We need a robot that hangs on ropes over a vineyard and picks grapes with an arm. Small growers can't find pickers for the few weeks that count, and anything on wheels packs wet soil. I want the first machines with growers by next harvest, then about ten a year, so we can't wait or pay for long tooling. Aim for under €20,000 a machine in parts and making. We have a small workshop with hand tools, a lathe and an assembly bench. Nearby firms do castings, sheet metal, machining, moulding, printing, welding, springs, plating and electronics.

The trial plots are up to 20 m square, with a 7 m pole at each corner. A pole has an eye for a rope and no power. The vines are 2 m high. Two people hang the machine up, so 45 kg at most, and no more than 1.5 m wide either way for the trailer. It should travel at 0.2 m/s and settle quickly after a move. No lead to the ground: 48 V on board, 3 hours on a charge at 150 W average, and on a sunny day it should carry on without a battery swap.

The arm must reach 1.1 m from its root and be slim enough in its outer half to get between the leaves. It cuts stems up to 8 mm, which takes about 200 N, and holds on to a bunch of 1 kg. Rain and dust are normal. People work beside it, so neither machine nor arm may drop when the power goes, and a worker anywhere in the plot must be able to stop it, to ISO 13850.

**Design reasoning**

**What the plot asks of the ropes**

1. **Load.** My mass budget is 35 kg, but I size for 41 kg plus the bunch, 412 N. The worst ordinary place is the middle of a plot's edge, where two ropes carry nearly everything. With the frame 2.5 m up, the pole tops are 4.5 m higher and 10 m away: 412 / 2 / 0.41 = 502 N. I rate each rope for 600 N. The longest run is √(28.3² + 4.5²) = 28.6 m.

2. **Winches on board.** Winches at the poles would lighten the machine, but each pole would need its own battery, drive and radio link. On board, the four share one supply, and a pole needs only its eye.

3. **Ropes leave from a wide frame.** The stretched arm with its bunch asks about 35 Nm, which shifts the centre of gravity by 35 / 412 = 0.085 m. Ropes leaving the 270 mm body would have only 135 mm to its side. A square frame of 920 mm gives 460 mm and keeps within the trailer's width.

**Four winches in a 270 mm body**

4. **Upright drums.** Drum, gearmotor, brake and encoder stand in a stack of 354 mm between the lower deck's underside and the encoder's top. Lying down, they would widen the body past that. Upright, they form a pinwheel, each drum touching the diagonal along which its rope leaves.

5. **Drive.** A 250 W gearmotor with 50:1 gives 35 Nm. The outer rope layer, at 47 mm radius, needs 600 × 0.047 = 28 Nm. The inner layer, at 39 mm, runs at 0.245 m/s at 60 rpm. Four layers of 32 turns hold 128 × 0.27 = 34.6 m.

6. **Brake and load path.** The spring brake holds 1.5 × 50 = 75 Nm, so it slips at 75 / 0.039 = 1.9 kN. The 3 mm rope carries 9 kN. The sheave on the load pin turns the rope by 100° and sees 2.9 kN, against 3.3 kN for its bearing and 4 kN for the pin.

7. **Laying the rope.** A 12:24 chain turns a reversing screw of 6 mm lead, so the carriage moves 3 mm, one rope's width, per drum turn. A guard 1 mm off the flanges and a spring leaf keep slack turns in place.

**Corners that follow the rope**

8. **Rope inside the spoke.** It runs through a 20 mm tube, away from shoots. At the corner it passes a hollow swivel with ±100° and a lever with 0 to 80° of rise. A fixed eye would rub the rope at every change of angle. A belt joins the swivel to a viscous damper.

9. **Tubes in printed nodes.** Spoke and strut form a triangle. At 600 N and 80° the strut carries 600 × sin 70° / sin 30° = 1.1 kN, but in a hard stop the brake's 1.9 kN makes that 3.6 kN. A 16 × 1.5 tube, 590 mm long, would buckle at π²EI/L² = 3.5 kN, so the wall is 3 mm, good for 3.5 × 1.5 = 5.3 kN. Its M5 bolt, though, bears on only 2 × 5.85 × 5 = 58.5 mm² of the printed node, and 3.6 kN makes that 62 MPa, over the 48 MPa or so of sintered PA12. The node needs a metal seat for the strut, which isn't drawn yet. The nodes hold sockets, bush seats, roller and damper. Castings would need patterns, and milling many set-ups. For forty a year, sintered PA12 needs neither, so the price aim decides it. A 6 mm aluminium plate joins the two frame tubes in each node.

**An arm that goes between leaves**

10. **Shoulder.** Links of 460 and 630 mm and 160 mm to the cut give 1.25 m. The bunch takes 9.81 × 1.25 = 12 Nm and the arm itself about 23 Nm, an estimate. The bought hollow actuator gives 36 Nm, 72 at peak, and its brake holds 0.8 × 64 = 51 Nm. Yaw uses the same unit with its brake. Gravity doesn't turn an upright axis, but when the frame hangs askew the arm would swing round with up to 35 Nm.

11. **Elbow driven from the shoulder end.** An actuator at the elbow would be simpler, but it is 98 mm across. I put it at the arm's root and drive through a bevel gearbox and an AT10 belt, whose case is 65 mm high. Gearbox and belt take back most of the weight moved inward, so the gain is height. The joint gets 20 Nm for about 16. Belt tension of 1.4 kN loads the nearer elbow bearing with 1.4 × 73 / 53 = 1.9 kN, against 2.25 kN.

12. **Wrist and shears.** Roll and pitch have 4 Nm each; the bunch asks 9.81 × 0.16 = 1.6 Nm. The 2.5 Nm servo turns a 12 mm crank: 2.5 / 0.012 × 51 / 35 = 300 N on a stem 35 mm from the blades' pivot, before friction and the grip's share. A sprung finger under the blades grips the stem before the cut and keeps hold after it.

**Power, stopping and rain**

13. **Energy.** Two 48 V, 6 Ah packs hold 576 Wh; the brief needs 450. A 180 W solar panel of 1200 × 920 mm stands on four posts above the roof.

14. **Stop.** Two buttons and a radio stop open one safety relay. It cuts the drives' supply and all seven brakes' current. The radio receiver takes five senders and stops the machine when any one of them is pressed or falls silent. So up to five people may be in the plot, each wearing a sender that is logged in.

15. **Weather.** The roof has eaves and foam seals, the actuators are IP66, and the fan draws through a filter. The decks and belly drain.

**Bought parts and cables**

Gearmotors, actuators, servos, drives, bearings, dampers, belts, batteries, panel and safety parts are bought. Three arm cables of up to 5.5 mm go through the 14 mm bores of yaw and shoulder; the tool's two go through the roll's 12 mm bore. Guides lead them at the elbow, and the forearm holds their slack.

**Making, for ten machines a year**

- PA12 sintering: nodes, roof, hood, belly, guards, tool body. No tooling, so sockets, drains and ribs come free.
- Milling: decks, carriages, shoulder and elbow pieces. Pockets have corner radii for the cutter.
- Turning: rods, pillars, drums, sheaves, shafts.
- Sawn tube, drilled in jigs: frame, spokes, struts, arm.
- Laser-cut sheet, bent where needed: covers, brackets, plates.
- Welding: only the panel frame, at the rails' ends. Its middle rails are screwed to the hub, so no weld softens them there.

**Assembly and service**

1. Fit bearings, guide rods, spoke roots, drums and level winds to the lower deck; close with the upper deck.
2. Add gearmotors, drives and power panel; wire while the body is open. Fit pillars, crown and roof.
3. Hang the yaw actuator, belly and sensors below.
4. Fit spokes, nodes, struts, frame tubes and levers.
5. Build the arm outward, tension the belt, draw in the cables; fit the panel.
6. Fit covers, hood, stop buttons and batteries last. They come off for service while roof and frame stay.

**Check against the brief**

- 20 m plot, 7 m poles: met for rope length, missed in the corners. Within about 2.2 m of a pole the rope can pass 80°, and the lever then meets its stop. The pull of 502 N is within the 600 N, but four ropes can't keep the frame level away from the plot's middle, so its tilt is to be tested. 5 m in from an edge the ropes' slopes already give tan⁻¹((4.5 / 4.5 − 4.5 / 14.5) / 2) = 19°, a miss too. Levelling it takes more ropes and winches, at 3 kg or more each, and two would already make 41 + 2 × 3 = 47 kg, over the 45. So I ask the buyer: may the machine weigh more, or pick only round the plot's middle? Poles set closer would tilt it more.
- 45 kg: not shown yet. Adding up the pieces gives about 41 kg, over my 35 kg budget, and the wrist's brakes, the stronger shoulder and the other changes named below come on top. They must be added in and stay within the 4 kg left.
- 1.5 m wide: met, 1.30 m with levers turned out.
- 0.2 m/s: met, 0.245 m/s on the slowest layer.
- Settling after a move: to be tested; only the swivels are damped.
- 48 V and 3 hours at 150 W: met, 3.8 hours by capacity.
- A sunny day without a swap: to be tested; 180 W is the panel's rating in full sun.
- Reach 1.1 m: met, 1.25 m.
- 1 kg bunch: not shown at the shoulder, whose 36 Nm are only 2 % over the need on estimated masses, and too weak once the wrist has brakes, so it needs the stronger actuator named below; grip on wet stems to be tested too. Without power only friction, in the cutter servo and between the blades, keeps the jaws shut, so that hold must be worked out.
- 8 mm stem, 200 N: missed at the jaws' outer end, 66 mm from the pivot, where the servo gives only 300 × 35 / 66 = 160 N. At 35 mm to be tested; 300 N less about 65 N for the grip leaves 235 N before the blades' friction. So the controller lets the shears close only when the camera shows the stem within 35 mm of the pivot.
- Slim outer arm: to be tested among leaves. The forearm tube is 35 mm, but the elbow with its belt case is about 105 mm wide and the tool 155 mm high.
- No drop without power: met for winches (75 / 0.047 = 1.6 kN against 502 N), yaw and shoulder (51 Nm against 35) and elbow (0.8 × 40 = 32 Nm against 16); missed at the wrist, which has no brake, so the tool may droop. Roll and pitch need drives with spring brakes, and the shoulder then a stronger actuator: it has 36 − 35 = 1 Nm left, and 0.1 kg more at the wrist already takes 0.1 × 9.81 × 1.09 = 1.1 Nm.
- Stop from anywhere, ISO 13850: to be tested all over the plot; the performance level, at least c, is still to be calculated. With the frame 2.5 m up the buttons are out of reach, so the stop rests on the senders, and nobody may go in without one.
- Rain and dust: to be tested.
- First machines by next harvest: to be tested against the suppliers' delivery times; no piece waits for a mould.
- €20,000: not costed, so not shown; suppliers' prices and the making must be added up before release. Printed nodes, stock tube, catalogue drives and the absence of moulds serve it.

Weak spots still open: the reversing screw's pawl slides under the rope's whole pull and will wear early. If it breaks, the machine jerks down, so its life must be tested and the pawl changed well before. Bevel gearboxes of this size are usually rated 10 to 16 Nm, so the supplier must confirm 25 Nm, 50 at peak, and the belt's side load; failing that, a larger one must hold the forearm up, and the shoulder's new actuator must carry its weight too. At 80° the lever bearing reaches its 1.37 kN at 1.07 kN of rope pull, less than the brake can hold, so a hard stop close to a pole can dent it. It must give way to one rated above 2 × 1.92 × sin 40° = 2.5 kN.

The model that follows has neither the wrist's brakes nor the stronger shoulder yet. I hold back its release until these, the gearbox, the pawl, the lever bearings and the struts' seats are settled; the plot waits for the buyer's answer.

design.py (build123d, millimetres) builds the pieces and their assembly, and ends with product, the parts list, where each made piece names the folder of its shop programs. Its other words: bodies: what moves as one, the first standing still; joins: how the copies of a body hold; joints: a tree, each at 0 in the pose drawn; stops: copies that meet at the end of a range; loops: pins that close a linkage; couples: gears, screws, belts and cables; springs: their two ends; cables: drawn only; order: each copy with the way it comes from, and how far; show: about six seconds of the product at work; stands: false if it is held, hung or bolted down; mounted: what a wall, door or bench holds; along: threaded on before the wire is fixed; yearly: how many are made in a year; spec: the ratings, loads, sizes and flows of such a product; drives: what moves each axis; tools: tool points with their payload. Part 1 of 7:

FILE: design.py
"""Cable-suspended vineyard robot: four winches in the body, a tube frame with damped corner levers, a solar panel and a picking arm."""

import math
from collections import namedtuple
from functools import cache
from itertools import groupby

from build123d import *


X, Y, Z = Vector(1, 0, 0), Vector(0, 1, 0), Vector(0, 0, 1)
CUT = Mode.SUBTRACT
HERE = Location()
STANDING = (Align.CENTER, Align.CENTER, Align.MIN)


def sin(angle):
    return math.sin(math.radians(angle))


def cos(angle):
    return math.cos(math.radians(angle))


def tan(angle):
    return math.tan(math.radians(angle))


# ---------------------------------------------------------------- Sizes
# Heights count from the middle of the frame tubes. In each corner u runs out along the diagonal and v across it.

# Frame
FRAME, FRAME_TUBE, FRAME_WALL = 920, 25, 1.2
CORNER_U = FRAME / math.sqrt(2)
TUBE_END, TUBE_BOLT, TUBE_MOUTH = 22, 40, 56  # from the point where two frame tubes would cross
SPOKE_D, SPOKE_WALL, SPOKE_LENGTH, SPOKE_RISE = 20, 1.5, 424, 10
SPOKE_Z, SPOKE_START = -142, 184  # the spokes' lines meet at SPOKE_Z
SPOKE_BOLT, SPOKE_BOLT_W = 15, 5  # from each end, and above the rope
STRUT_D, STRUT_WALL, STRUT_LENGTH, STRUT_FALL = 16, 3, 590, 20
STRUT_U, STRUT_Z, STRUT_BOLT = CORNER_U - 24, 81, 15  # the strut's outer end
SOCKET_PLAY = 0.3

# Body
BODY, COVER_T, COVER_R, COVER_TOP = 270, 1, 2, 190
COVER_BREAK = 0.2  # the cut rims of covers and power panel are brushed off by this
DECK, DECK_CHAMFER, DECK_RIM = BODY - 2 * COVER_T, 6, 5
LOW_Z, LOW_T, LOW_FLOOR = -58, 8, 1.5
UP_Z, UP_T = 96, 10
LOW_TOP, UP_TOP = LOW_Z + LOW_T, UP_Z + UP_T
LOW_EDGE_SCREW, UP_EDGE_SCREW = 80, 112
UNDER_SCREWS = [(112, 10), (112, 50)]  # belly and sensors hang on these
RISER, MIDDLE_WAY = (111, 52), 42  # wires pass the decks here
BAY_DRAIN, BAY_DRAIN_D = (90, -30), 6  # what drips from the wet rope leaves the lower deck's closed bays here
COVER_GROMMET, DECK_GROMMET = (8, 16, COVER_T), (8, 20, LOW_FLOOR)  # bore, hole, sheet
FOAM_T, FOAM_GAP, SEAM_STRIP = 2, 1.45, (20, 75, 1)
PILLAR_U, PILLAR_D, PILLAR_SPIGOT, POST_D = 36, 14, 10, 12
PILLAR_WAIST, WAIST_RUN = (38, 160), 8  # the struts steady the crown, so the pillars only pull and push
CROWN_Z, CROWN_TOP, CROWN_W, CROWN_SOCKET = 276, 298, 24, 35
CROWN_ABOVE, CROWN_BELOW, ROOF_SEAT = 12, 16, 24  # square to the strut
ROOF_WALL, ROOF_TOP, ROOF_LIP = 1.5, 310, 7
ROOF_FOAM, ROOF_GAP, EAVE, SKIRT = 3, 2.1, 2, 6  # the foam is squeezed by 30 %
POST_GROMMET, STRUT_CORD, COLLAR_S, COLLAR_D = (11.5, 16, 2), 3, 54, 26
ROOF_ROWS = [(COVER_TOP, 270, 4), (208, 270, 22), (226, 269, 45), (244, 267, 68), (260, 262, 85), (274, 252, 93), (286, 236, 94), (296, 212, 87), (304, 180, 75), (ROOF_TOP, 136, 58)]  # height, width, corner radius
ROOF_RIB_ROWS, ROOF_RIB_W, ROOF_RIB_PITCH, ROOF_RIB_START = [(250, 258, 72), (275, 259, 96), (288, 243, 97), (299, 218, 90), (308, 185, 77), (314, 138, 59)], 5, 38, 54  # three ribs over each shoulder
BELLY_WALL, BELLY_HOLE = 1.2, 104
BELLY_ROWS = [(LOW_Z, 200, 75), (-124, 200, 75), (-145, 160, 62)]
BATTERY_T, BATTERY_W, BATTERY_H, BATTERY_Z, BATTERY_EAR = 30, 176, 180, 80, 100
BATTERY_LEAD = (114, 20)
STOP_W, STOP_DEEP, STOP_LONG, STOP_EAR, STOP_SCREW, STOP_LEAD = 44, 30, 58, 42, 13, 27
STOP_X, STOP_LOW, STOP_HIGH = 112, -68, 153
SENSOR_BRACKET_T, SENSOR_BRACKET_W, SENSOR_BACK, SENSOR_DROP, SENSOR_SCREW = 2, 60, 125, 14, 22
STEREO, LIDAR = (90, 25, 25, (-30, -10, 20, 33)), (70, 27, 36, (-14, 14))  # width, height, depth, lenses
POWER_W, POWER_LOW, POWER_DRIP, SEAM = 244, 94, 9, 0.3  # the power panel stays on the upper deck when the rear cover comes off
FUSE_BOX, FUSE_Z, FUSE_EAR, TERMINALS = (96, 64, 32), 150, 55, (56, 48, 22)  # on the power panel
SWITCH_X, SWITCH_Z, RESISTOR_X, RESISTOR, RESISTOR_SCREWS = 92, 160, -88, (48, 66, 24), [(-19, -22), (19, 22)]  # on the power panel
INLET, INLET_Z, INLET_HOLES, INLET_WINDOW = 120, 20, 105, 94  # the 120 mm fan standard, on the rear cover

# Hood
HOOD_Z, HOOD_DEEP, HOOD_WALL, HOOD_R = 175, 85, 1.6, 18
HOOD_BACK, HOOD_FRONT, FAN_Y = (204, 188), (198, 174), 6
HOOD_RIM, HOOD_RIM_H, HOOD_FLANGE, HOOD_FLANGE_T = 3, 5, 4, 3  # a rim round the face, and a flange round the root
HOOD_SCREWS = [(x, FAN_Y + y) for x in (-84, 84) for y in (-71, 71)]
TRAY, TRAY_T, TRAY_R, TRAY_SEAL = (196, 180), 1.5, 15, 4
TRAY_SCREWS = [(x, y) for x in (-40, 40) for y in (-58, -6)]
TRAY_WINDOWS, WINDOW_GROMMET = [(-76, -20), (76, -20)], (24, 27, COVER_T + TRAY_T, 16)
AIR_WINDOW, AIR_GROMMET = (0, -25), (58, 64, COVER_T + TRAY_T)  # the fan draws the body's air through cover and tray here
BOARD, BOARD_T, BOARD_R, BOARD_Y, BOARD_HOLES, STANDOFF = (120, 70), 1.6, 3, -50, (110, 60), 10
COMPUTER, COMPUTER_Y, COMPUTER_HOLES = (103, 80, 34), 42, (113, 60)
BOARD_PLUGS = {"12 V in": (51, 10), "drives": (-51, 8), "stop": (-38, 27), "computer": (0, 15), "fan": (26, 15), "left lamp": (-26, 15), "right lamp": (38, 15)}
FAN, FAN_T, FAN_HOLES, FILTER_T = 140, 25, 124.5, 3  # the 140 mm fan standard
GRILLE, GRILLE_T, GRILLE_CELL, GRILLE_PITCH, GRILLE_CELLS = 148, 1.5, 11, 15, 9
LAMP_X, LAMP_Y, LAMP_PITCH, LAMP_SCREW = 86, 12, 19, 34

# Panel
PANEL, PANEL_Z, RAIL, RAIL_WALL, CROSS_WALL, LAMINATE_T = (1200, 920), 362, 20, 1.5, 1, 3
HUB, HUB_L, HUB_T, LUG, LUG_H, LUG_Y = 76, 100, 5, 14, 14, 43
PANEL_SCREW_X, JUNCTION = (-560, -190, 190, 560), (540, -170)
RAIL_VENTS = (500, 570)  # they vent the weld and drain the rail
TAPE_W, TAPE_T, WIDE_WASHER = 15, 1.1, (12, 4.3, 0, 1)  # the laminate is bonded to all six rails

# Winch, all of it inside the body
ROPE = 3
DRUM = (62, -47)  # u, v: the drum touches its diagonal
DRUM_Z, DRUM_W, DRUM_CORE, DRUM_WALL, DRUM_FLANGE, FLANGE_T, DRUM_SPIGOT = -5, 96, 75, 3, 104, 3, 4  # four layers hold 35 m
TIE_CIRCLE, TIE_SEAT, DRAIN_CIRCLE, DRAIN_W, DRAIN_ANGLE = 56, 2, 53, 13, 48
HUB_FLATS, HUB_COLLAR = 24, 28
GUARD_GAP, GUARD_WALL, GUARD_POST_AT, GUARD_POST, GUARD_PEG, GUARD_RING, DUCT_D = 1, 1, (210, 350), 6, 4, 4.5, 45
ROPE_SLOT, LEAF_WINDOW = (48, 72), (226, 286)  # angles about the drum
LEAF_T, LEAF_W, LEAF_L, LEAF_R, LEAF_NOSE = 0.3, 92, 45, 2, 2
LEAF_ROOT, LEAF_ROOT_BEND, LEAF_LIP, LEAF_LIP_BEND, LEAF_SLOT = 10, 10, 5, 25, 0.8
LEAF_FREE = 14  # degrees: it presses with 8 N on the first layer and 19 N on the fourth
WINCH_SHAFT, KEY, WINCH_PILOT, WINCH_PILOT_H, WINCH_FLANGE, WINCH_FLANGE_T, WINCH_CIRCLE = 14, 5, 50, 3, 60, 8, 70  # the 60 mm servo flange
GEAR_TOP, MOTOR_TOP, BRAKE_TOP, ENCODER_TOP, WINCH_RATIO = 76, 146, 176, 190, 50
HEAD_BEARING, FOOT_BEARING, LEVER_BEARING, ELBOW_BEARING = (25, 37, 7, 28.8), (12, 24, 6, 15.8), (8, 22, 7, 12.5), (15, 28, 7, 19.2)  # 6805, 6901, 608, 6902
SHEAVE_BEARING, SCREW_BEARING, SCREW_PROUD = (10, 26, 12, 15.5), (10, 26, 8, 15.5), 1.5  # 3000 and 7000, angular contact
ENCODER_SCREW = 18
WIND_U, WIND_V, WIND_D, WIND_LEAD, WIND_BUSH = 130, 26, 16, 6, 12  # the reversing screw stands at -v, the guide rod at +v
ROD_U, ROD_V, ROD_D, ROD_SPIGOT, ROD_STUD, ROD_BUSH, ROD_BUSH_L = 136, 28, 12, 9, 15, 14, 10
NUT_D, NUT_H, NUT_LOW, NUT_DIMPLE = 26, 22, -13, 2
PULLEY_H, PULLEY_SET, DIMPLE = 16, 13.2, 1  # of sprockets too
DRUM_TEETH, WIND_TEETH, SPROCKET_HUB, CHAIN_Z = 12, 24, 20, 5.5
CHAIN_PITCH, CHAIN_ROLLER, CHAIN_INNER, CHAIN_W, CHAIN_H = 5, 3.2, 2.5, 7.4, 4.1  # DIN 8187 chain 03
SHEAVE_D, SHEAVE_R, GROOVE_FLOOR = 40, 17, 2.4  # SHEAVE_R: to the middle of the rope
SHEAVE_W, SLOT, GROOVE_ANGLE = 14, 15, 90  # a sheave fills its slot, and its wide groove takes a slack rope back
LEVER_SHEAVE_W, LEVER_SLOT, LEVER_GROOVE_ANGLE = 9, 11, 45
CARRIAGE_U, CARRIAGE_FOOT, CARRIAGE_LOW, CARRIAGE_HIGH, CARRIAGE_CHEEK = 120, -22, -10, 23, 14
ROPE_Z = DRUM_Z + DRUM_W / 2
DROP_U = CARRIAGE_U + SHEAVE_R
LOAD_U = DROP_U + SHEAVE_R
LOAD_Z = SPOKE_Z + LOAD_U * tan(SPOKE_RISE) + SHEAVE_R / cos(SPOKE_RISE)
ROOT_U, ROOT_W, ROOT_SOCKET, ROOT_GRIP, ROOT_SLEEVE, SOCKET_W = 113, 38, 28, 32, 7, 34
ROOT_SCREWS = [(121, 0), (167, -13), (167, 13)]
BRACKET_U, BRACKET_W, BRACKET_T, BRACKET_H, BRACKET_SCREWS = 107, 32, 3, 127, (76, 90)
DRIVE, DRIVE_Z, UNIT, UNIT_Z, UNIT_SCREW = (76, 52, 22), 147, (70, 50, 24), 209, 17
CHARGER, TOOL_CONVERTER, CONTACTOR = (90, 52, 24), (60, 50, 18), (38, 54)
INNER_Z, INNER_SCREW, INNER_FOOT, RELAY, CHOPPER = 178.5, 9, 3, (90, 100, 22.5), (60, 44, 16)  # on the brackets' inner faces
PRECHARGE, RADIO, AERIAL = (60, 50, 22), (60, 80, 22), (8, 45)  # the aerial stands under the nylon roof
CHARGER_SHIFT = 10  # it stands aside for the motor's plug
BLOCK_U, BLOCK, BLOCK_SCREW = 135, (12, 22, 14), 14.5  # the tool's terminals

# Corner; u counts from the crossing of the frame tubes, and s along the level swivel from SWIVEL_U
NODE_APEX, NODE_FLANK, NODE_PEAK, NODE_KEEL = (48, 0, 32), (-16, 60, 0), (-20, 0, 100), (2, 0, -62)
NODE_BACK, NODE_WALL, BULKHEAD_S, PEAK_U, PEAK_Z = -52, 1.5, -24, -22, 68
KINK_U, SWIVEL_U = -40, -8  # at the kink the rope turns from the spoke's rise to the level
ROLLER, ROLLER_FLOOR, ROLLER_GROOVE, ROLLER_SEAT = (5, 17, 8, 8.4), 15, 6, 11  # an SG15 track roller, under the rope at the kink
NODE_SHELL, NODE_DRAIN = 3, (-13, 25)
NOSE_S, NOSE_D, POCKET_S, POCKET_W = 32, 42, 9, 31
BARREL_D, BARREL_S, BARREL_CONE = 52, 14, 6  # the barrel carries the nose round the pulley's pocket
NODE_SCREW, NODE_SLEEVE, NODE_SLEEVE_L, STRUT_SEAT = (37, 60), 8, 31, 14
STRUT_MOUTH = 25  # from the strut's end: its socket is open above from here on, so that the wall ends 2 thick
LOAD_PLATE_T = 6
SWIVEL_D, SWIVEL_SEAT, SWIVEL_BORE, SWIVEL_BACK, BUSH_L = 14, 13, 7, -21, 12
SWIVEL_RANGE, SWIVEL_STOP_R, SWIVEL_STOP_L, SWIVEL_STOP_OUT = 100, 14, 12, 5
SWIVEL_TEETH, BELT_PITCH, BELT_W, BELT_TAKE_UP = 26, 3, 9, 1  # HTD 3M; the damper slides by BELT_TAKE_UP each way
DAMPER_W, DAMPER_S, DAMPER_D, DAMPER_L, DAMPER_CAP, DAMPER_SCREW = 78, -32, 60, 84, 22, 22
FORK_S, FORK_BRIDGE, FORK_W, FORK_GAP, FORK_R, PIVOT_S = NOSE_S + 1, 11, 27, 17.2, 17, 66
LEVER_ANGLE = 50
LEVER_RANGE, LEVER_STOP_R, LEVER_STOP_AT, STOP_PIN = (0, 80), 12.5, 210, 5
LEVER_L, LEVER_W, LEVER_TIP, LEVER_TAPER, LEVER_T, LEVER_R = 135, 36, 12, 23, 2, 20
LEVER_BOLTS = [(52, -7), (96, -27)]
ROPE_OUT = 560  # the rope goes on to its pole

# Arm; in each link x runs along it and y along the hinges
SHOULDER_Z, ARM_Y, UPPER, FOREARM = -227, -18, 460, 630
SHOULDER_POSE, ELBOW_POSE, WRIST_POSE = 55, 94, 47  # each from where the arm hangs straight down
YAW_RANGE, SHOULDER_RANGE, ELBOW_RANGE, ROLL_RANGE, WRIST_RANGE = 170, 90, 135, 150, (-45, 110)  # the tool's grip ends the pitch downward
ACTUATOR_D, ACTUATOR_L, OUTPUT_D, OUTPUT_H, ACTUATOR_BORE, CASE_CIRCLE, OUTPUT_CIRCLE, SOCKET_R, SOCKET_H = 98, 72, 54, 4, 14, 80, 40, 22, 6  # yaw, shoulder and elbow have a brake behind the motor
BASE_D, BASE_H, BASE_FLANGE, BASE_FLOOR, BASE_CIRCLE, BASE_HOLE = 128, 24, 5, 5, 114, 62
YAW_Z = LOW_Z - BASE_H - ACTUATOR_L - OUTPUT_H
YAW_FLANGE_D, YAW_FLANGE_T, YAW_SCREW, PILOT_H, NECK_GROOVE = 76, 10, 30, 1.5, 2.5
SHOULDER_T, SHOULDER_HOLE, SHOULDER_SEAT, NECK_SEAT = 14, 63, 6.5, 5
SHOULDER_NECK = YAW_Z - YAW_FLANGE_T + NECK_GROOVE - SHOULDER_Z
LINK_T, LINK_R, LINK_BOSS, LINK_END, LINK_SCREW, LINK_GRIP = 16, 30, 58, 73, 21, 22
LINK_FACE = SHOULDER_T / 2 - OUTPUT_H - ARM_Y
MOTOR_PLATE_D, MOTOR_PLATE_T = 102, 6
CAN_FRONT = LINK_END + MOTOR_PLATE_T + ACTUATOR_L
BELL_FLANGE, BELL_NECK, BELL_ROOM, BELL_L, BELL_END, BELL_LIP = 10, 66, 61, 29, 6, 3
DRIVE_HUB_T, DRIVE_HUB_D, DRIVE_HUB_L = 5, 24, 23
BEVEL_CUBE, BEVEL_NECK, BEVEL_PILOT, BEVEL_CIRCLE, BEVEL_SHAFT, PLUG_SCREW = 50, 48, 28, 38, 14, 9
ELBOW_TEETH, ELBOW_PITCH, ELBOW_BELT, ELBOW_BELT_W, ELBOW_PULLEY_H = 18, 10, 610, 25, 32  # AT10
BEVEL_X = UPPER - (ELBOW_BELT - ELBOW_TEETH * ELBOW_PITCH) / 2
ARM_TUBE, ARM_WALL, TUBE_GAP, WIRE_HOLE = 35, 2, 52, 17
ARM_GROMMET = (WIRE_HOLE, 20, ARM_WALL, 10)
GUIDE_NOSE, GUIDE_L, GUIDE_WAY = 3, 18, (18, 9)
PLUG_FLANGE, PLUG_L, PLUG_CROSS, TAKE_UP = 6, 36, (11, 27), 1.5  # the tube slides by TAKE_UP each way to tension the belt
JACK_Y, JACK_L, JACK_EAR, NUT_T = 24.5, 100, 14, 5.2  # a nut on the jack rod pushes the cheek away until the belt has 700 N a strand, and a second locks it
BELT_GUARD_R, BELT_GUARD_WALL, BELT_TRAY_T, BELT_LIP = 31.5, 1.2, 1.5, 3  # the rim is nearer to the belt than a tooth is high, so it can't jump
PLUG_ROOT = BEVEL_X + BEVEL_CUBE / 2 + PLUG_FLANGE
UPPER_START = PLUG_ROOT + TAKE_UP
KNUCKLE_LEG, KNUCKLE_PLAY, KNUCKLE_FLARE, ELBOW_PLATE_W, ELBOW_PLATE_L = 5, 0.3, 0.8, 38, 101
ELBOW_SCREWS, ELBOW_SCREW_Z = (62, 91), 11.5
CHEEK_R, CHEEK_IN, CHEEK_OUT, CHEEK_STEP, CHEEK_FLOAT = 26, 23, 31.5, 48, 0.3
ELBOW_PULLEY_Y = CHEEK_IN + ELBOW_BEARING[2]
CAP_D, CAP_T = 19, 4
FOREARM_END, WRIST_BOLT, WRIST_BOLT_Z = 428, 404, 8
ROLL_D, ROLL_L, ROLL_FRONT, ROLL_OUTPUT, ROLL_CIRCLE, ROLL_OUT_CIRCLE, ROLL_BORE = 53, 62, 528, 30, 40, 23, 12
CRADLE_T, CRADLE_W, CRADLE_GAP, CRADLE_L, CRADLE_SCREW = 3, 38, 55, 89, (449, 10)
WRIST_FORK_T, WRIST_FORK_W, HORN_Y, HORN_D, HORN_CIRCLE, YOKE_T, YOKE_SCREW = 2.5, 30, 25.5, 26, 18, 10, 10
ROLL_FACE = ROLL_FRONT + OUTPUT_H

# Tool; its origin is the wrist's pitch axis
SERVO_BACK, SERVO_FRONT, SERVO_W, SERVO_H, SERVO_SCREWS = -14, 44.5, 44, 33.5, [(38, -10), (38, 10)]
TOOL_W, TOOL_BACK, TOOL_NOSE, TOOL_FLOOR, TOOL_SEAM, TOOL_TOP = 49, -18, 108, -20, 17, 38
LID_SCREWS = [(86, -17.5), (86, 17.5), (52, -17.5), (52, 17.5)]
FOOT_BACK, FOOT_TOP, FOOT_LOW, HEEL_R, TOE_R = -30, -64.5, -116.5, 12, 2
EYE, EYE_DEEP, EYE_FACE, EYE_TILT, EYE_PROUD, EYE_WALL = 42, 23, (50, -85), 25, 3, 4  # it looks up at the cut, which lies 11 degrees off its axis
CONNECTOR, TOOL_SOCKET_X, TOOL_SOCKET_Y, TOOL_SOCKET_Z = 12, -24, 9.5, -78  # M12 connectors
SERVO_CABLE, USB_CABLE, CLAMP_Y, CLAMP_Z, CLAMP_H, CLAMP_GAP, CLAMP_T = 5.5, 5, 6, -11, 10, 4.6, 2.5
CRANK_X, CRANK_R, CRANK_RANGE, CRANK_PIN, CRANK_PIN_L, CRANK_STUD = 62, 12, 60, 5, 4, 5
SPLINE_D, SPLINE_ROOT, SPLINE_TEETH, SPLINE_PLAY = 5.9, 5.4, 25, 0.04  # the 25T servo spline, a sliding fit
CUTTER_BODY, CUTTER_TAB_Z, CUTTER_SCREWS = (32, 72, 20, -62, -17.5), -24, (28, 76)
BLADE_X, BLADE_L, BLADE_T, BLADE_W, BLADE_Z, BLADE_OPEN, BLADE_BEVEL = 125, 73, 2.8, 17, -9, 9, 25
BLADE_PIVOT, PIVOT_SPIGOT, BLADE_HUB, EDGE_START, STEM_STOP, COUNTER_SCREWS = 8, 6, 11, 16, 27, [(100, -17), (100, 17)]
DISC_SPRING, DISC_SET = (16, 8.2, 0.6, 1.05), 0.75  # DIN 2093 B: outside, bore, thickness, free height; set, it presses with 380 N
COUNTER_Z = BLADE_Z + BLADE_T
JAW_SPAN, JAW_Z, JAW_RIDGES, JAW_GROOVE = (28, 66), -22, (-21.5, -18.5, -12.5, -10), 3
FIXED_SCREWS, MOVING_SCREWS, JAW_LUG = [(34, 12.5), (52, 12.5)], [(9, -20), (30, -22)], (4, 35, -27)
FINGER_T, FINGER_W, FINGER_HUB, FINGER_TOOTH, FINGER_YIELD = 3, 8, 8.5, (3, 1.5), 14  # it yields to a stem of 8.5
GRIP_X, GRIP_Y, GRIP_WIRE, GRIP_OUTER, GRIP_COILS, GRIP_FITTED, GRIP_FREE = 20, -2, 1.6, 10, 7, 22, 25.5  # 13.8 N/mm: 43 N on a stem of 3 and 65 N on one of 8
CUT_X = 160

# ISO metric sizes: pitch, clearance hole, hexagon key
PITCH = {2.5: 0.45, 3: 0.5, 4: 0.7, 5: 0.8, 6: 1, 8: 1.25}
CLEAR = {2.5: 2.9, 3: 3.4, 4: 4.5, 5: 5.5, 6: 6.6}
HEX_KEY = {2.5: 2, 3: 2.5, 4: 3, 5: 4, 6: 5}
WASHER = {4: (9, 4.3, 0.8), 5: (10, 5.3, 1), 6: (12, 6.4, 1.6)}  # outside, bore, thickness
CLINCH_HOLE = {3: 4.2, 4: 5.4, 5: 6.4}
CLIP = {6: 0.7, 8: 1}  # DIN 6799: groove, thickness
BELT = {3: (0.38, 1.5), 10: (0.91, 2)}  # by pitch: from the pitch line to a pulley's tips, and the back's thickness
TIGHT = 0.01  # how much a ball bearing's seats are tighter than its rings
SLIDE = 0.03  # how much a seat is wider where a ring floats or is bonded
LEAD_IN = 0.3  # the chamfer on reamed and bored holes


# ---------------------------------------------------------------- Features


def frame(at, along, across=None):
    """A place whose z points along."""
    return Location(Plane(Vector(at), x_dir=across, z_dir=along))


def spot(place, x=0, y=0, z=0):
    return (place * Pos(x, y, z)).position


def way(place, direction=Z):
    return spot(place, *direction) - place.position


def circle_of(d, count=4, start=45, centre=(0, 0)):
    return [(centre[0] + d / 2 * cos(start + 360 * k / count), centre[1] + d / 2 * sin(start + 360 * k / count)) for k in range(count)]


def corners_of(w, h, y=0):
    return [(a * w / 2, y + b * h / 2) for a in (-1, 1) for b in (-1, 1)]


def four(points, start=45):
    """Points (u, v) in all four corners; with start 0, points (x, y) on all four sides."""
    return [(u * cos(a) - v * sin(a), u * sin(a) + v * cos(a)) for a in range(start, 360, 90) for u, v in points]


def level(points, z):
    return [(x, y, z) for x, y in points]


def tangent(point, centre, r, hand):
    """Where a line from point touches the circle."""
    dx, dy = point[0] - centre[0], point[1] - centre[1]
    angle = math.degrees(math.atan2(dy, dx) + hand * math.acos(r / math.hypot(dx, dy)))
    return centre[0] + r * cos(angle), centre[1] + r * sin(angle)


def outline(points, discs=(), plane=Plane.XY):
    """A sketch through corners (x, y) or (x, y, radius), with discs (x, y, radius) added."""
    with BuildSketch(plane) as sketch:
        area = sum(a[0] * b[1] - a[1] * b[0] for a, b in zip(points, [*points[1:], points[0]]))
        Polygon(*[p[:2] for p in (points if area > 0 else points[::-1])], align=None)
        for x, y, r in discs:
            with Locations((x, y)):
                Circle(r)
        for x, y, r in (p for p in points if len(p) > 2):
            fillet(sketch.vertices().sort_by_distance((x, y, 0))[0], r)
    return sketch.sketch


def oblong(x0, x1, y0, y1, r=0):
    return [(x, y, r) if r else (x, y) for x, y in ((x0, y0), (x1, y0), (x1, y1), (x0, y1))]


def slab(points, z0, z1, mode=Mode.ADD, discs=(), on=HERE):
    """An outline in x and y, extruded along z."""
    extrude(on * outline(points, discs, Plane.XY.offset(z0)), amount=z1 - z0, dir=way(on), mode=mode)


def side(points, y0, y1, mode=Mode.ADD, discs=(), on=HERE):
    """An outline in x and z, extruded along y."""
    extrude(on * outline(points, discs, Plane.XZ.offset(-y0)), amount=y1 - y0, dir=way(on, Y), mode=mode)


def block(x0, x1, y0, y1, z0, z1, mode=Mode.ADD, r=0, on=HERE):
    slab(oblong(x0, x1, y0, y1, r), z0, z1, mode, on=on)


def boss(at, along, d, length, mode=Mode.ADD, on=HERE):
    with Locations(on * frame(at, along)):
        Cylinder(d / 2, length, align=STANDING, mode=mode)


def bore(at, along, d, depth, on=HERE):
    boss(at, along, d, depth, CUT, on)


def slot(at, w, stretch, z0, z1, mode=CUT, on=HERE):
    """A circle that is drawn out along x by stretch, extruded along z."""
    with BuildSketch(Plane.XY.offset(z0)) as sketch:
        with Locations(at):
            if stretch:
                SlotCenterToCenter(stretch, w)
            else:
                Circle(w / 2)
    extrude(on * sketch.sketch, amount=z1 - z0, dir=way(on), mode=mode)


def turned(points, mode=Mode.ADD, on=HERE):
    """An outline (radius, z), revolved about z."""
    revolve(on * outline(points, plane=Plane.XZ), Axis(on.position, way(on)), mode=mode)


def hexagon(flats, z0, z1, mode=Mode.ADD, start=0):
    slab(circle_of(flats / cos(30), 6, start), z0, z1, mode)


def arc_slot(r, w, start, end, plane):
    """The slot in which a stop pin runs from angle start to end."""
    slack = math.degrees((w - STOP_PIN) / 2 / r)
    with BuildSketch(plane) as sketch:
        SlotArc(Edge.make_circle(r, start_angle=start + slack, end_angle=end - slack), w)
    return sketch.sketch


def key_seat(at, out, along, length, depth, mode=CUT):
    """A round-ended seat for a DIN 6885 key, from its floor outward."""
    with BuildSketch(Plane(Vector(at), x_dir=along, z_dir=out)) as sketch:
        SlotOverall(length, KEY)
    extrude(sketch.sketch, amount=depth, dir=out, mode=mode)


def keyway(d):
    """How far a hub's DIN 6885 keyway reaches from the axis."""
    return d / 2 + 2.3


def folded(half, t, r, width, leg, both=True):
    """Sheet on z = 0 whose ends at x = half, and -half, are bent up; with one leg it starts at x = 0. width is (y0, y1)."""
    right = [(half - t, t, r), (half - t, leg), (half, leg), (half, 0, r + t)]
    left = [(-p[0], *p[1:]) for p in right[::-1]] if both else [(0, 0), (0, t)]
    side(right + left, *width)


Drilling = namedtuple("Drilling", "at along d depth kind blind sink seat")


def holes(points, along, d, depth, kind="drill", blind=False, sink=0, seat=None):
    """Holes of one size. kind: drill, ream or tap; sink: a countersink's diameter; seat: a counterbore's diameter and depth."""
    return [Drilling(Vector(p), along, d, depth, kind, blind, sink, seat) for p in points]


def cut_holes(table):
    for (d, depth, kind, blind, sink, seat), alike in groupby(table, lambda h: h[2:]):
        with Locations([frame(h.at, h.along) for h in alike]):
            Cylinder(d / 2, depth, align=STANDING, mode=CUT)
            if kind == "tap" and blind:
                Cylinder((d - PITCH[d]) / 2, depth + 3 * PITCH[d], align=STANDING, mode=CUT)
            mouth = sink or (d + 2 * LEAD_IN if kind == "ream" else 0)
            if mouth:
                Cone(mouth / 2, 0, mouth / 2, align=STANDING, mode=CUT)
            if seat:
                Cylinder(seat[0] / 2, seat[1], align=STANDING, mode=CUT)


def register(points, along, d, depth):
    """Bored seats for bearings and pilots, with their lead-ins."""
    with Locations([frame(p, along) for p in points]):
        Cylinder(d / 2, depth, align=STANDING, mode=CUT)
        Cone(d / 2 + LEAD_IN, d / 2 - LEAD_IN, 2 * LEAD_IN, align=STANDING, mode=CUT)


def relief(m):
    return max(2 * PITCH[m], 2)


def sunk(m):
    """The countersink of an ISO 10642 screw."""
    return 2.24 * m


def thread(at, along, d, length, male=False, pitch=None):
    return {"male": male, "d": d, "pitch": pitch or PITCH[d], "from": list(Vector(at)), "to": list(Vector(at) + along * length)}


def threads(table):
    return [thread(h.at, h.along, h.d, h.depth) for h in table if h.kind == "tap"]


# ---------------------------------------------------------------- Standard parts


def shank(m, length):
    tip = min(0.12 * m, 0.6)
    return [(0, -length), (m / 2 - tip, -length), (m / 2, tip - length)]


@cache
def make_cap_screw(m, length):
    r = {2.5: 4.5, 3: 5.5, 4: 7, 5: 8.5, 6: 10}[m] / 2
    with BuildPart() as p:
        turned([*shank(m, length), (m / 2, 0), (r, 0), (r, 0.9 * m), (r - 0.1 * m, m), (0, m)])
        hexagon(HEX_KEY[m], 0.45 * m, m, CUT)
    return p.part


@cache
def make_button_screw(m, length):
    r, h = {2.5: 4.7, 3: 5.7, 4: 7.6, 5: 9.5, 6: 10.5}[m] / 2, 0.55 * m
    with BuildPart() as p:
        turned([*shank(m, length), (m / 2, 0), (r, 0), (r, 0.15 * h), (0.88 * r, 0.42 * h), (0.42 * r, h), (0, h)])
        hexagon(0.6 * m, 0.35 * h, h, CUT)
    return p.part


@cache
def make_sunk_screw(m, length):
    r = sunk(m) / 2
    with BuildPart() as p:
        turned([*shank(m, length), (m / 2, m / 2 - r), (r, 0), (0, 0)])
        hexagon(0.6 * m, -0.44 * m, 0, CUT)
    return p.part


@cache
def make_set_screw(m, length):
    with BuildPart() as p:
        turned([*shank(m, length), (m / 2, 0), (0, 0)])
        hexagon(m / 2, -0.39 * length, 0, CUT)
    return p.part


@cache
def make_tapping_screw(d, length):
    r, h = 0.95 * d, 0.83 * d
    with BuildPart() as p:
        turned([(0, -length), (0.1 * d, -length), (d / 2, 0.8 * d - length), (d / 2, 0), (r, 0), (r, 0.58 * h), (0.65 * r, h), (0, h)])
        block(-0.4 * d, 0.4 * d, -0.1 * d, 0.1 * d, 0.46 * h, h, CUT)
        block(-0.1 * d, 0.1 * d, -0.4 * d, 0.4 * d, 0.46 * h, h, CUT)
    return p.part


@cache
def make_lock_nut(m):
    flats, steel, high = {4: (7, 3.2, 5), 5: (8, 4.7, 6.2), 6: (10, 5.2, 7), 8: (13, 6.8, 9.3)}[m]
    with BuildPart() as p:
        hexagon(flats, 0, steel)
        turned([(0, steel), (0.47 * flats, steel), (0.4 * flats, high), (0, high)])
        bore((0, 0, 0), Z, m, high)
    return p.part


@cache
def make_clinch_nut(m):
    with BuildPart() as p:
        boss((0, 0, 0), Z, {4: 7.9, 5: 8.7}[m], 2)
        boss((0, 0, 0), -Z, CLINCH_HOLE[m], 0.9)
        bore((0, 0, -1), Z, m, 3)
    return p.part


@cache
def make_sleeve(outside, inside, z0, z1, flange=0):
    """Standoffs, inserts, spacers and plain bushes; a bush's flange lies above z1."""
    with BuildPart() as p:
        boss((0, 0, z0), Z, outside, z1 - z0)
        if flange:
            boss((0, 0, z1), Z, flange, 1)
        bore((0, 0, z0), Z, inside, z1 - z0 + 1)
    return p.part


@cache
def make_dowel(d, length):
    with BuildPart() as p:
        Cylinder(d / 2, length, align=STANDING)
        chamfer(p.edges().filter_by(GeomType.CIRCLE), d / 10)
    return p.part


@cache
def make_magnet():
    with BuildPart() as p:
        boss((0, 0, 0), Z, 6, 3)
        chamfer(p.edges().filter_by(GeomType.CIRCLE), 0.15)
    return p.part


@cache
def make_clip(groove):
    t, jaw = CLIP[groove], 0.43 * groove
    with BuildPart() as p:
        boss((0, 0, 0), Z, 2 * groove, t)
        bore((0, 0, 0), Z, groove, t)
        slab([(0, -jaw), (groove / 4, -jaw), (groove + 1, -groove / 2), (groove + 1, groove / 2), (groove / 4, jaw), (0, jaw)], 0, t, CUT)
    return p.part


@cache
def make_inner_ring(size):
    inside, _, width, race = size
    with BuildPart() as p:
        turned(oblong(inside / 2, race / 2, 0, width))
    return p.part


@cache
def make_outer_ring(size):
    _, outside, width, race = size
    r, seal = outside / 2, (outside + race) / 4 + 0.4
    with BuildPart() as p:
        turned([(race / 2 + 0.05, 0.3), (seal, 0.3), (seal, 0), (r, 0), (r, width), (seal, width), (seal, width - 0.3), (race / 2 + 0.05, width - 0.3)])
    return p.part


@cache
def make_key(length):
    with BuildPart() as p:
        key_seat((0, 0, 0), Z, X, length, KEY, Mode.ADD)
    return p.part


CONNECTOR_THREAD, SOCKET_HEX, SOCKET_STEM, PLUG_BEND, PLUG_REACH = 8, 3.5, 9, 17, 20


@cache
def make_panel_socket():
    r, tip = CONNECTOR / 2, SOCKET_HEX + CONNECTOR_THREAD
    with BuildPart() as p:
        turned([(0, -SOCKET_STEM), (r - 0.6, -SOCKET_STEM), (r, 0.6 - SOCKET_STEM), (r, tip - 0.6), (r - 0.6, tip), (0, tip)])
        hexagon(15, 0, SOCKET_HEX)
    return p.part


@cache
def make_connector_plug():
    # Contacts and coding key are left off
    r, floor = CONNECTOR / 2, CONNECTOR_THREAD + 1
    with BuildPart() as p:
        turned([(r, 0), (r + 1.5, 0), (r + 1.5, floor + 2), (r, floor + 2), (r, PLUG_BEND + 5, 3), (0, PLUG_BEND + 5), (0, floor), (r, floor)])
        boss((0, 0, PLUG_BEND), X, 9, PLUG_REACH)
    return p.part


@cache
def make_socket_nut():
    with BuildPart() as p:
        hexagon(18, 0, 6)
        bore((0, 0, 0), Z, 12, 6)
    return p.part


@cache
def make_grommet(inside, hole, sheet, stretch=0):
    """Drawn free: the sheet, from z = 0, squeezes each rim by grip."""
    rim, lip, grip = 2, 1.5, 0.25
    with BuildPart() as p:
        for d, z0, z1 in ((hole + 2 * lip, grip - rim, grip), (hole, grip, sheet - grip), (hole + 2 * lip, sheet - grip, sheet - grip + rim)):
            slot((0, 0), d, stretch, z0, z1, Mode.ADD)
        slot((0, 0), inside, stretch, -rim, sheet + rim)
    return p.part


@cache
def make_o_ring(inside, cord):
    with BuildPart() as p:
        Torus((inside + cord) / 2, cord / 2)
    return p.part


@cache
def make_washer(m):
    outside, inside, t = WASHER[m]
    with BuildPart() as p:
        turned(oblong(inside / 2, outside / 2, 0, t))
    return p.part


def tooth_tips(teeth, pitch):
    """A toothed pulley's outside radius."""
    return teeth * pitch / math.pi / 2 - BELT[pitch][0]


def pitch_radius(teeth):
    """Of a sprocket."""
    return CHAIN_PITCH / 2 / sin(180 / teeth)


def hub_holes(hub, shaft):
    return holes([(hub / 2, 0, PULLEY_SET)], -X, 3, (hub - shaft) / 2 + 0.5, "tap")


PULLEY_HUB = 28


@cache
def make_swivel_pulley():
    # The teeth of bought pulleys and belts are left off
    r, hub, b = tooth_tips(SWIVEL_TEETH, BELT_PITCH), PULLEY_HUB / 2, SWIVEL_D / 2
    with BuildPart() as p:
        turned([(b, 0), (b + 1.7, 0), (b + 1.7, 0.4), (hub, 0.4), (hub, 1), (r, 1), (r, BELT_W + 1.5), (hub, BELT_W + 1.5), (hub, PULLEY_H), (b, PULLEY_H)])
        cut_holes(hub_holes(PULLEY_HUB, SWIVEL_D))
    return p.part


@cache
def make_sprocket(teeth, shaft, nose=0):
    r, b, hub = pitch_radius(teeth), shaft / 2, SPROCKET_HUB / 2
    shroud, low, high, half = r - CHAIN_H / 2, CHAIN_Z - CHAIN_W / 2, CHAIN_Z + CHAIN_W / 2 + 1, CHAIN_INNER / 2 - 0.1
    with BuildPart() as p:
        turned([(b, nose), (b + 1.5, nose), (b + 1.5, low), (shroud, low), (shroud, high), (hub, high), (hub, PULLEY_H), (b, PULLEY_H)])
        with BuildSketch(Plane.XY.offset(CHAIN_Z)):
            Circle(r + 1.2)
            Circle(b, mode=CUT)
            with PolarLocations(r, teeth):
                Circle(CHAIN_ROLLER / 2, mode=CUT)
                Polygon((-0.6, -1.4), (1.5, -2.4), (1.5, 2.4), (-0.6, 1.4), align=None, mode=CUT)
        extrude(amount=half, both=True)
        cut_holes(hub_holes(SPROCKET_HUB, shaft))
    return p.part


def loop(r0, r1, centres, z0, z1, mode=Mode.ADD):
    """The outline round two wheels, extruded along z."""
    lean = math.degrees(math.asin((r0 - r1) / centres))
    with BuildSketch(Plane.XY.offset(z0)) as sketch:
        with BuildLine():
            first = ThreePointArc((r0 * sin(lean), r0 * cos(lean)), (-r0, 0), (r0 * sin(lean), -r0 * cos(lean)))
            second = ThreePointArc((centres + r1 * sin(lean), -r1 * cos(lean)), (centres + r1, 0), (centres + r1 * sin(lean), r1 * cos(lean)))
            Line(first @ 1, second @ 0)
            Line(second @ 1, first @ 0)
        make_face()
    extrude(sketch.sketch, amount=z1 - z0, dir=Z, mode=mode)


@cache
def make_belt(teeth, pitch, centres, width):
    r, back = tooth_tips(teeth, pitch), BELT[pitch][1]
    with BuildPart() as p:
        loop(r + back, r + back, centres, 0, width)
        loop(r, r, centres, 0, width, CUT)
    return p.part


@cache
def make_level_wind_chain():
    # The room that its links take
    with BuildPart() as p:
        for out, width, mode in ((CHAIN_H / 2, CHAIN_W, Mode.ADD), (-CHAIN_H / 2, CHAIN_W, CUT), (CHAIN_ROLLER / 2, CHAIN_INNER, CUT)):
            loop(pitch_radius(DRUM_TEETH) + out, pitch_radius(WIND_TEETH) + out, math.dist(DRUM, (WIND_U, -WIND_V)), -width / 2, width / 2, mode)
    return p.part


# ---------------------------------------------------------------- Decks and winches

SCREW_AT, ROD_AT = (WIND_U, -WIND_V), (ROD_U, ROD_V)
DRUM_XY = four([DRUM])[0]
ENCODER_SCREWS = [(DRUM_XY[0], DRUM_XY[1] + y) for y in (-ENCODER_SCREW, ENCODER_SCREW)]
WINCH_SCREWS = circle_of(WINCH_CIRCLE, centre=DRUM)
BLOCK_SCREWS = [(BLOCK_U, v) for v in (-BLOCK_SCREW, BLOCK_SCREW)]
GUARD_R = DRUM_FLANGE / 2 + GUARD_GAP
GUARD_POSTS = [circle_of(2 * GUARD_R + GUARD_POST, 1, angle)[0] for angle in GUARD_POST_AT]
WINDING_R = -DRUM[1] - ROPE / 2
LEAF = frame((0, -WINDING_R - LEAF_T, 0), Y, X)  # about the drum; its z points to the rope
LEAF_SEAT = Pos(-LEAF_L, -WINDING_R - LEAF_T, 0) * Rot(0, 0, -LEAF_ROOT_BEND)
GUARD_POSTS.append(tuple(spot(LEAF_SEAT, -6, 4.5))[:2])
PEGS = four([(DRUM[0] + u, DRUM[1] + v) for u, v in GUARD_POSTS])
RIM_PEGS, PEG_PAD = PEGS[1::3], oblong(70, 93, 0, 18.5)  # one peg stands by the decks' rim, two on a pad beside the next diagonal


def edge_holes(offset, t, blind):
    """Tapped holes in a deck's four edges, for the covers."""
    inward = [-X, -Y, X, Y]
    return [h for k, (x, y) in enumerate(four([(DECK / 2, -offset), (DECK / 2, offset)], 0)) for h in holes([(x, y, t / 2)], inward[k // 2], 4, 8 if blind else 9, "tap", blind)]


def deck_outline():
    return four([(DECK / 2, DECK / 2 - DECK_CHAMFER), (DECK / 2 - DECK_CHAMFER, DECK / 2)], 0)


def deck_bays(bosses, ribs, z):
    """What a deck doesn't need: all inside its rim but bosses (x, y, radius) and ribs, with round corners."""
    with BuildSketch(Plane.XY.offset(z)) as sketch:
        Rectangle(DECK - 2 * DECK_RIM, DECK - 2 * DECK_RIM)
        for x, y, r in bosses:
            with Locations((x, y)):
                Circle(r, mode=CUT)
        for rib in ribs:
            for angle in range(0, 360, 90):
                add(outline(rib).rotate(Axis.Z, angle), mode=CUT)
    bays = [offset(offset(bay, -5.5, mode=Mode.PRIVATE), 5.5, mode=Mode.PRIVATE) for bay in sketch.sketch.faces() if bay.area > 600]
    return [face for bay in bays for face in bay.faces()]


def diagonal_rib(points):
    return [four([p])[0] for p in points]


def bosses_at(points, r):
    return [(x, y, r) for x, y in points]


LOW_SEATS = [(four([DRUM]), FOOT_BEARING[1], FOOT_BEARING[2]), (four([SCREW_AT]), SCREW_BEARING[1], SCREW_BEARING[2] - SCREW_PROUD)]  # places, diameter, depth
LOW_HOLES = [
    *holes(level(four([ROD_AT]), LOW_T), -Z, ROD_SPIGOT, LOW_T, "ream"),
    *holes(level(four(ROOT_SCREWS), LOW_T), -Z, 5, LOW_T, "tap"),
    *holes(level(circle_of(BASE_CIRCLE), LOW_T), -Z, 6, LOW_T, "tap"),
    *holes(level(four(UNDER_SCREWS, 0), LOW_T), -Z, 4, LOW_T, "tap"),
    *holes(level(four(ENCODER_SCREWS, 0), LOW_T), -Z, 3, LOW_T, "tap"),
    *holes(level(PEGS, LOW_T), -Z, GUARD_PEG + SOCKET_PLAY, LOW_T),
]
LOW_EDGE_HOLES = edge_holes(LOW_EDGE_SCREW, LOW_T, True)
LOW_WAYS = holes([(0, 0, LOW_T)], -Z, MIDDLE_WAY, LOW_T) + holes(level(four([(DROP_U, 0)]), LOW_T), -Z, 10, LOW_T) + holes(level(four([RISER]), LOW_T), -Z, DECK_GROMMET[1], LOW_T)
LOW_WAYS += holes(level(four([BAY_DRAIN]), LOW_T), -Z, BAY_DRAIN_D, LOW_T)


def lower_bays():
    bosses = [(0, 0, 29), *bosses_at(four([DRUM]), 23), *bosses_at(four([SCREW_AT]), 18), *bosses_at(four([ROD_AT]), 11), *bosses_at(four(UNDER_SCREWS[1:], 0), 8), *bosses_at(RIM_PEGS, 6)]
    ribs = [diagonal_rib(oblong(0, 126, -8, 8)), diagonal_rib(PEG_PAD), diagonal_rib([(124, -32), (156, -34), (190, 0), (156, 34), (124, 28)]), oblong(0, DECK / 2, DRUM_XY[1] - 6, DRUM_XY[1] + 6)]
    return deck_bays(bosses + bosses_at(four([(DECK / 2 - 4, s * LOW_EDGE_SCREW) for s in (-1, 1)], 0), 10), ribs, LOW_FLOOR)


@cache
def make_lower_deck():
    with BuildPart() as p:
        slab(deck_outline(), 0, LOW_T)
        extrude(lower_bays(), amount=LOW_T, dir=Z, mode=CUT)
        for centres, outside, depth in LOW_SEATS:
            register(level(centres, LOW_T), -Z, outside - TIGHT, depth)
            cut_holes(holes(level(centres, LOW_T), -Z, outside - 4, LOW_T))
        cut_holes(LOW_WAYS + LOW_HOLES + LOW_EDGE_HOLES)
    return p.part


UP_HOLES = [
    *holes(level(four([ROD_AT]), UP_T), -Z, ROD_SPIGOT, UP_T, "ream"),
    *holes(level(four([SCREW_AT]), UP_T), -Z, WIND_BUSH, UP_T, "ream"),
    *holes(level(four(WINCH_SCREWS), UP_T), -Z, 5, UP_T, "tap"),
    *holes(level(four([(PILLAR_U, 0)]), UP_T), -Z, 8, UP_T, "tap"),
    *holes(level(four([(u, 0) for u in BRACKET_SCREWS]), UP_T), -Z, 4, UP_T, "tap"),
    *holes(level(four(BLOCK_SCREWS)[4:6], UP_T), -Z, 3, UP_T, "tap"),
    *holes(level(PEGS, UP_T), -Z, GUARD_PEG + SOCKET_PLAY, UP_T),
]
UP_EDGE_HOLES = edge_holes(UP_EDGE_SCREW, UP_T, False)
UP_SEATS = [(WINCH_PILOT + 0.04, UP_T, WINCH_PILOT_H), (HEAD_BEARING[1] + SLIDE, UP_T - WINCH_PILOT_H, UP_T - WINCH_PILOT_H)]  # diameter, top, depth
UP_WAYS = holes([(0, 0, UP_T)], -Z, MIDDLE_WAY, UP_T)


def upper_bays():
    bosses = [(0, 0, 32), *bosses_at(four([(PILLAR_U, 0)]), 11), *bosses_at(four([DRUM]), 30), *bosses_at(four(WINCH_SCREWS), 7), *bosses_at(four([SCREW_AT, ROD_AT]), 11), *bosses_at(RIM_PEGS, 7)]
    ribs = [diagonal_rib(oblong(0, 130, -7, 7)), diagonal_rib(PEG_PAD), diagonal_rib([(0, 0), (88, 0), (88, -22), DRUM]), diagonal_rib([(128, -28), (140, -48), (141, -48), (141, 48), (140, 48), (128, 28)]), oblong(0, DECK / 2, DRUM_XY[1] - 4, DRUM_XY[1] + 4)]
    return deck_bays(bosses + bosses_at(four([(DECK / 2, s * UP_EDGE_SCREW) for s in (-1, 1)], 0), 8.5), ribs, 0)


@cache
def make_upper_deck():
    with BuildPart() as p:
        slab(deck_outline(), 0, UP_T)
        extrude(upper_bays(), amount=UP_T, dir=Z, mode=CUT)
        for d, top, depth in UP_SEATS:
            register(level(four([DRUM]), top), -Z, d, depth)
        register(level(four([DRUM]), 0), Z, UP_SEATS[1][0], 1)  # the deck slides down over the four bearings
        cut_holes(UP_WAYS + UP_HOLES + UP_EDGE_HOLES)
    return p.part


def stud(m, root, tip):
    """The outline of a threaded end from its shoulder to its tip: relief, thread and lead-in."""
    s, pitch = math.copysign(1, tip - root), PITCH[m]
    core, start = m / 2 - 0.75 * pitch, root + s * relief(m)
    return [(core, root), (core, start), (m / 2, start), (m / 2, tip - s * 0.7 * pitch), (m / 2 - 0.7 * pitch, tip), (0, tip)]


ROD_L = UP_Z - LOW_TOP
ROD_ENDS = (1.5 - LOW_T, ROD_L + UP_T - 3.5)  # both spigots are alike


@cache
def make_guide_rod():
    low, high = ROD_ENDS
    r, s = ROD_D / 2, ROD_SPIGOT / 2 - 0.01
    with BuildPart() as p:
        turned([*stud(8, low, low - ROD_STUD)[::-1], (4, low), (s, low + 0.5), (s, 0), (r - 0.5, 0), (r, 0.5),
                (r, ROD_L - 0.5), (r - 0.5, ROD_L), (s, ROD_L), (s, high - 0.5), (4, high), *stud(8, high, high + ROD_STUD)])
    return p.part


BARREL_BORE = DRUM_CORE - 2 * DRUM_WALL
SPIGOT_R = BARREL_BORE / 2 - 0.02
TIES, DRUM_END = circle_of(TIE_CIRCLE, 3, 60), FLANGE_T + DRUM_SPIGOT
HEAD_HOLES = holes(level(TIES, FLANGE_T), -Z, 5, DRUM_END, "tap")

FOOT_HOLES = holes(level(TIES, -FLANGE_T), Z, CLEAR[5], DRUM_END, seat=(10, TIE_SEAT))
ROPE_HOLE = holes(level(circle_of(DRUM_CORE + ROPE + 2, 1, 30), -FLANGE_T), Z, ROPE + 1, FLANGE_T)  # the rope is knotted under the flange
MAGNET_SEAT = (6.1, 3)
HEAD_FLOAT = 1  # between the head bearing and the gearbox's pilot
HEAD_END = UP_TOP - WINCH_PILOT_H - HEAD_FLOAT - DRUM_Z - DRUM_W
HEAD_HUB, HEAD_SHOULDER = -14, HEAD_END - HEAD_BEARING[2]
FOOT_SHOULDER, FOOT_END = LOW_TOP + PULLEY_H - DRUM_Z, LOW_Z + 1 - DRUM_Z
DRUM_SET = Rot(0, 0, -45)  # where the sprocket's set screw stands
FOOT_DIMPLE = holes([spot(DRUM_SET, FOOT_BEARING[0] / 2 + TIGHT, 0, LOW_TOP + PULLEY_SET - DRUM_Z)], way(DRUM_SET, -X), 3.1, DIMPLE + TIGHT, blind=True)


def drains(z0, z1):
    with BuildSketch(Plane.XY.offset(z0)) as sketch:
        for angle in range(0, 360, 120):
            SlotArc(Edge.make_circle(DRAIN_CIRCLE / 2, start_angle=120 - DRAIN_ANGLE / 2, end_angle=120 + DRAIN_ANGLE / 2), DRAIN_W, rotation=angle)
    extrude(sketch.sketch, amount=z1 - z0, dir=Z, mode=CUT)


@cache
def make_drum_head():
    r = DRUM_FLANGE / 2
    with BuildPart() as p:
        turned([(0, -DRUM_SPIGOT), (SPIGOT_R - 0.5, -DRUM_SPIGOT), (SPIGOT_R, 0.5 - DRUM_SPIGOT), (SPIGOT_R, 0), (r - LEAD_IN, 0), (r, LEAD_IN), (r, FLANGE_T - 0.5), (r - 0.5, FLANGE_T), (0, FLANGE_T)])
        hexagon(HUB_FLATS + SLIDE, -DRUM_SPIGOT, FLANGE_T, CUT)
        drains(-DRUM_SPIGOT, FLANGE_T)
        cut_holes(HEAD_HOLES)
    return p.part


@cache
def make_drum_hub():
    """Steel, for the key; its hexagon drives the aluminium head."""
    r, c, j, b = HUB_FLATS / 2 - 0.2, HUB_COLLAR / 2, (HEAD_BEARING[0] + TIGHT) / 2, WINCH_SHAFT / 2
    with BuildPart() as p:
        turned([(b + 0.5, HEAD_HUB), (r - 0.5, HEAD_HUB), (r, HEAD_HUB + 0.5), (r, FLANGE_T), (c, FLANGE_T), (c, HEAD_SHOULDER), (j, HEAD_SHOULDER), (j, HEAD_END - 0.5), (j - 0.5, HEAD_END),
                (b + 0.5, HEAD_END), (b, HEAD_END - 0.5), (b, HEAD_HUB + 0.5)])
        hexagon(HUB_FLATS, -DRUM_SPIGOT, FLANGE_T)
        bore((0, 0, -DRUM_SPIGOT), Z, WINCH_SHAFT, DRUM_END)
        block(0, keyway(WINCH_SHAFT), -KEY / 2, KEY / 2, HEAD_HUB, HEAD_END, CUT)
    return p.part


@cache
def make_drum_foot():
    r, j = DRUM_FLANGE / 2, (FOOT_BEARING[0] + TIGHT) / 2
    with BuildPart() as p:
        turned([(0, FOOT_END), (j - 0.5, FOOT_END), (j, FOOT_END + 0.5), (j, FOOT_SHOULDER), (9, FOOT_SHOULDER), (9, -FLANGE_T - 5), (14, -FLANGE_T), (r - 0.5, -FLANGE_T), (r, 0.5 - FLANGE_T),
                (r, -LEAD_IN), (r - LEAD_IN, 0), (SPIGOT_R, 0), (SPIGOT_R, DRUM_SPIGOT - 0.5), (SPIGOT_R - 0.5, DRUM_SPIGOT), (0, DRUM_SPIGOT)])
        bore((0, 0, FOOT_END), Z, *MAGNET_SEAT)
        drains(-FLANGE_T, DRUM_SPIGOT)
        cut_holes(FOOT_HOLES + ROPE_HOLE + FOOT_DIMPLE)
    return p.part


@cache
def make_drum_barrel():
    with BuildPart() as p:
        turned(oblong(BARREL_BORE / 2, DRUM_CORE / 2, 0, DRUM_W))
    return p.part


@cache
def make_rope_winding():
    inner, outer, turns = DRUM_CORE / 2, WINDING_R, int(DRUM_W / ROPE)
    with BuildPart() as p:
        turned([(inner, 0), *[(outer - 0.8 * (1 - k % 2), k * ROPE / 2) for k in range(2 * turns + 1)], (inner, DRUM_W)])
    return p.part


GUARD_H, PEG_L = ROD_L - SOCKET_PLAY, 5


def sector(start, end, r):
    return [(0, 0), *[circle_of(4 * r, 1, angle)[0] for angle in (start, (start + end) / 2, end)]]
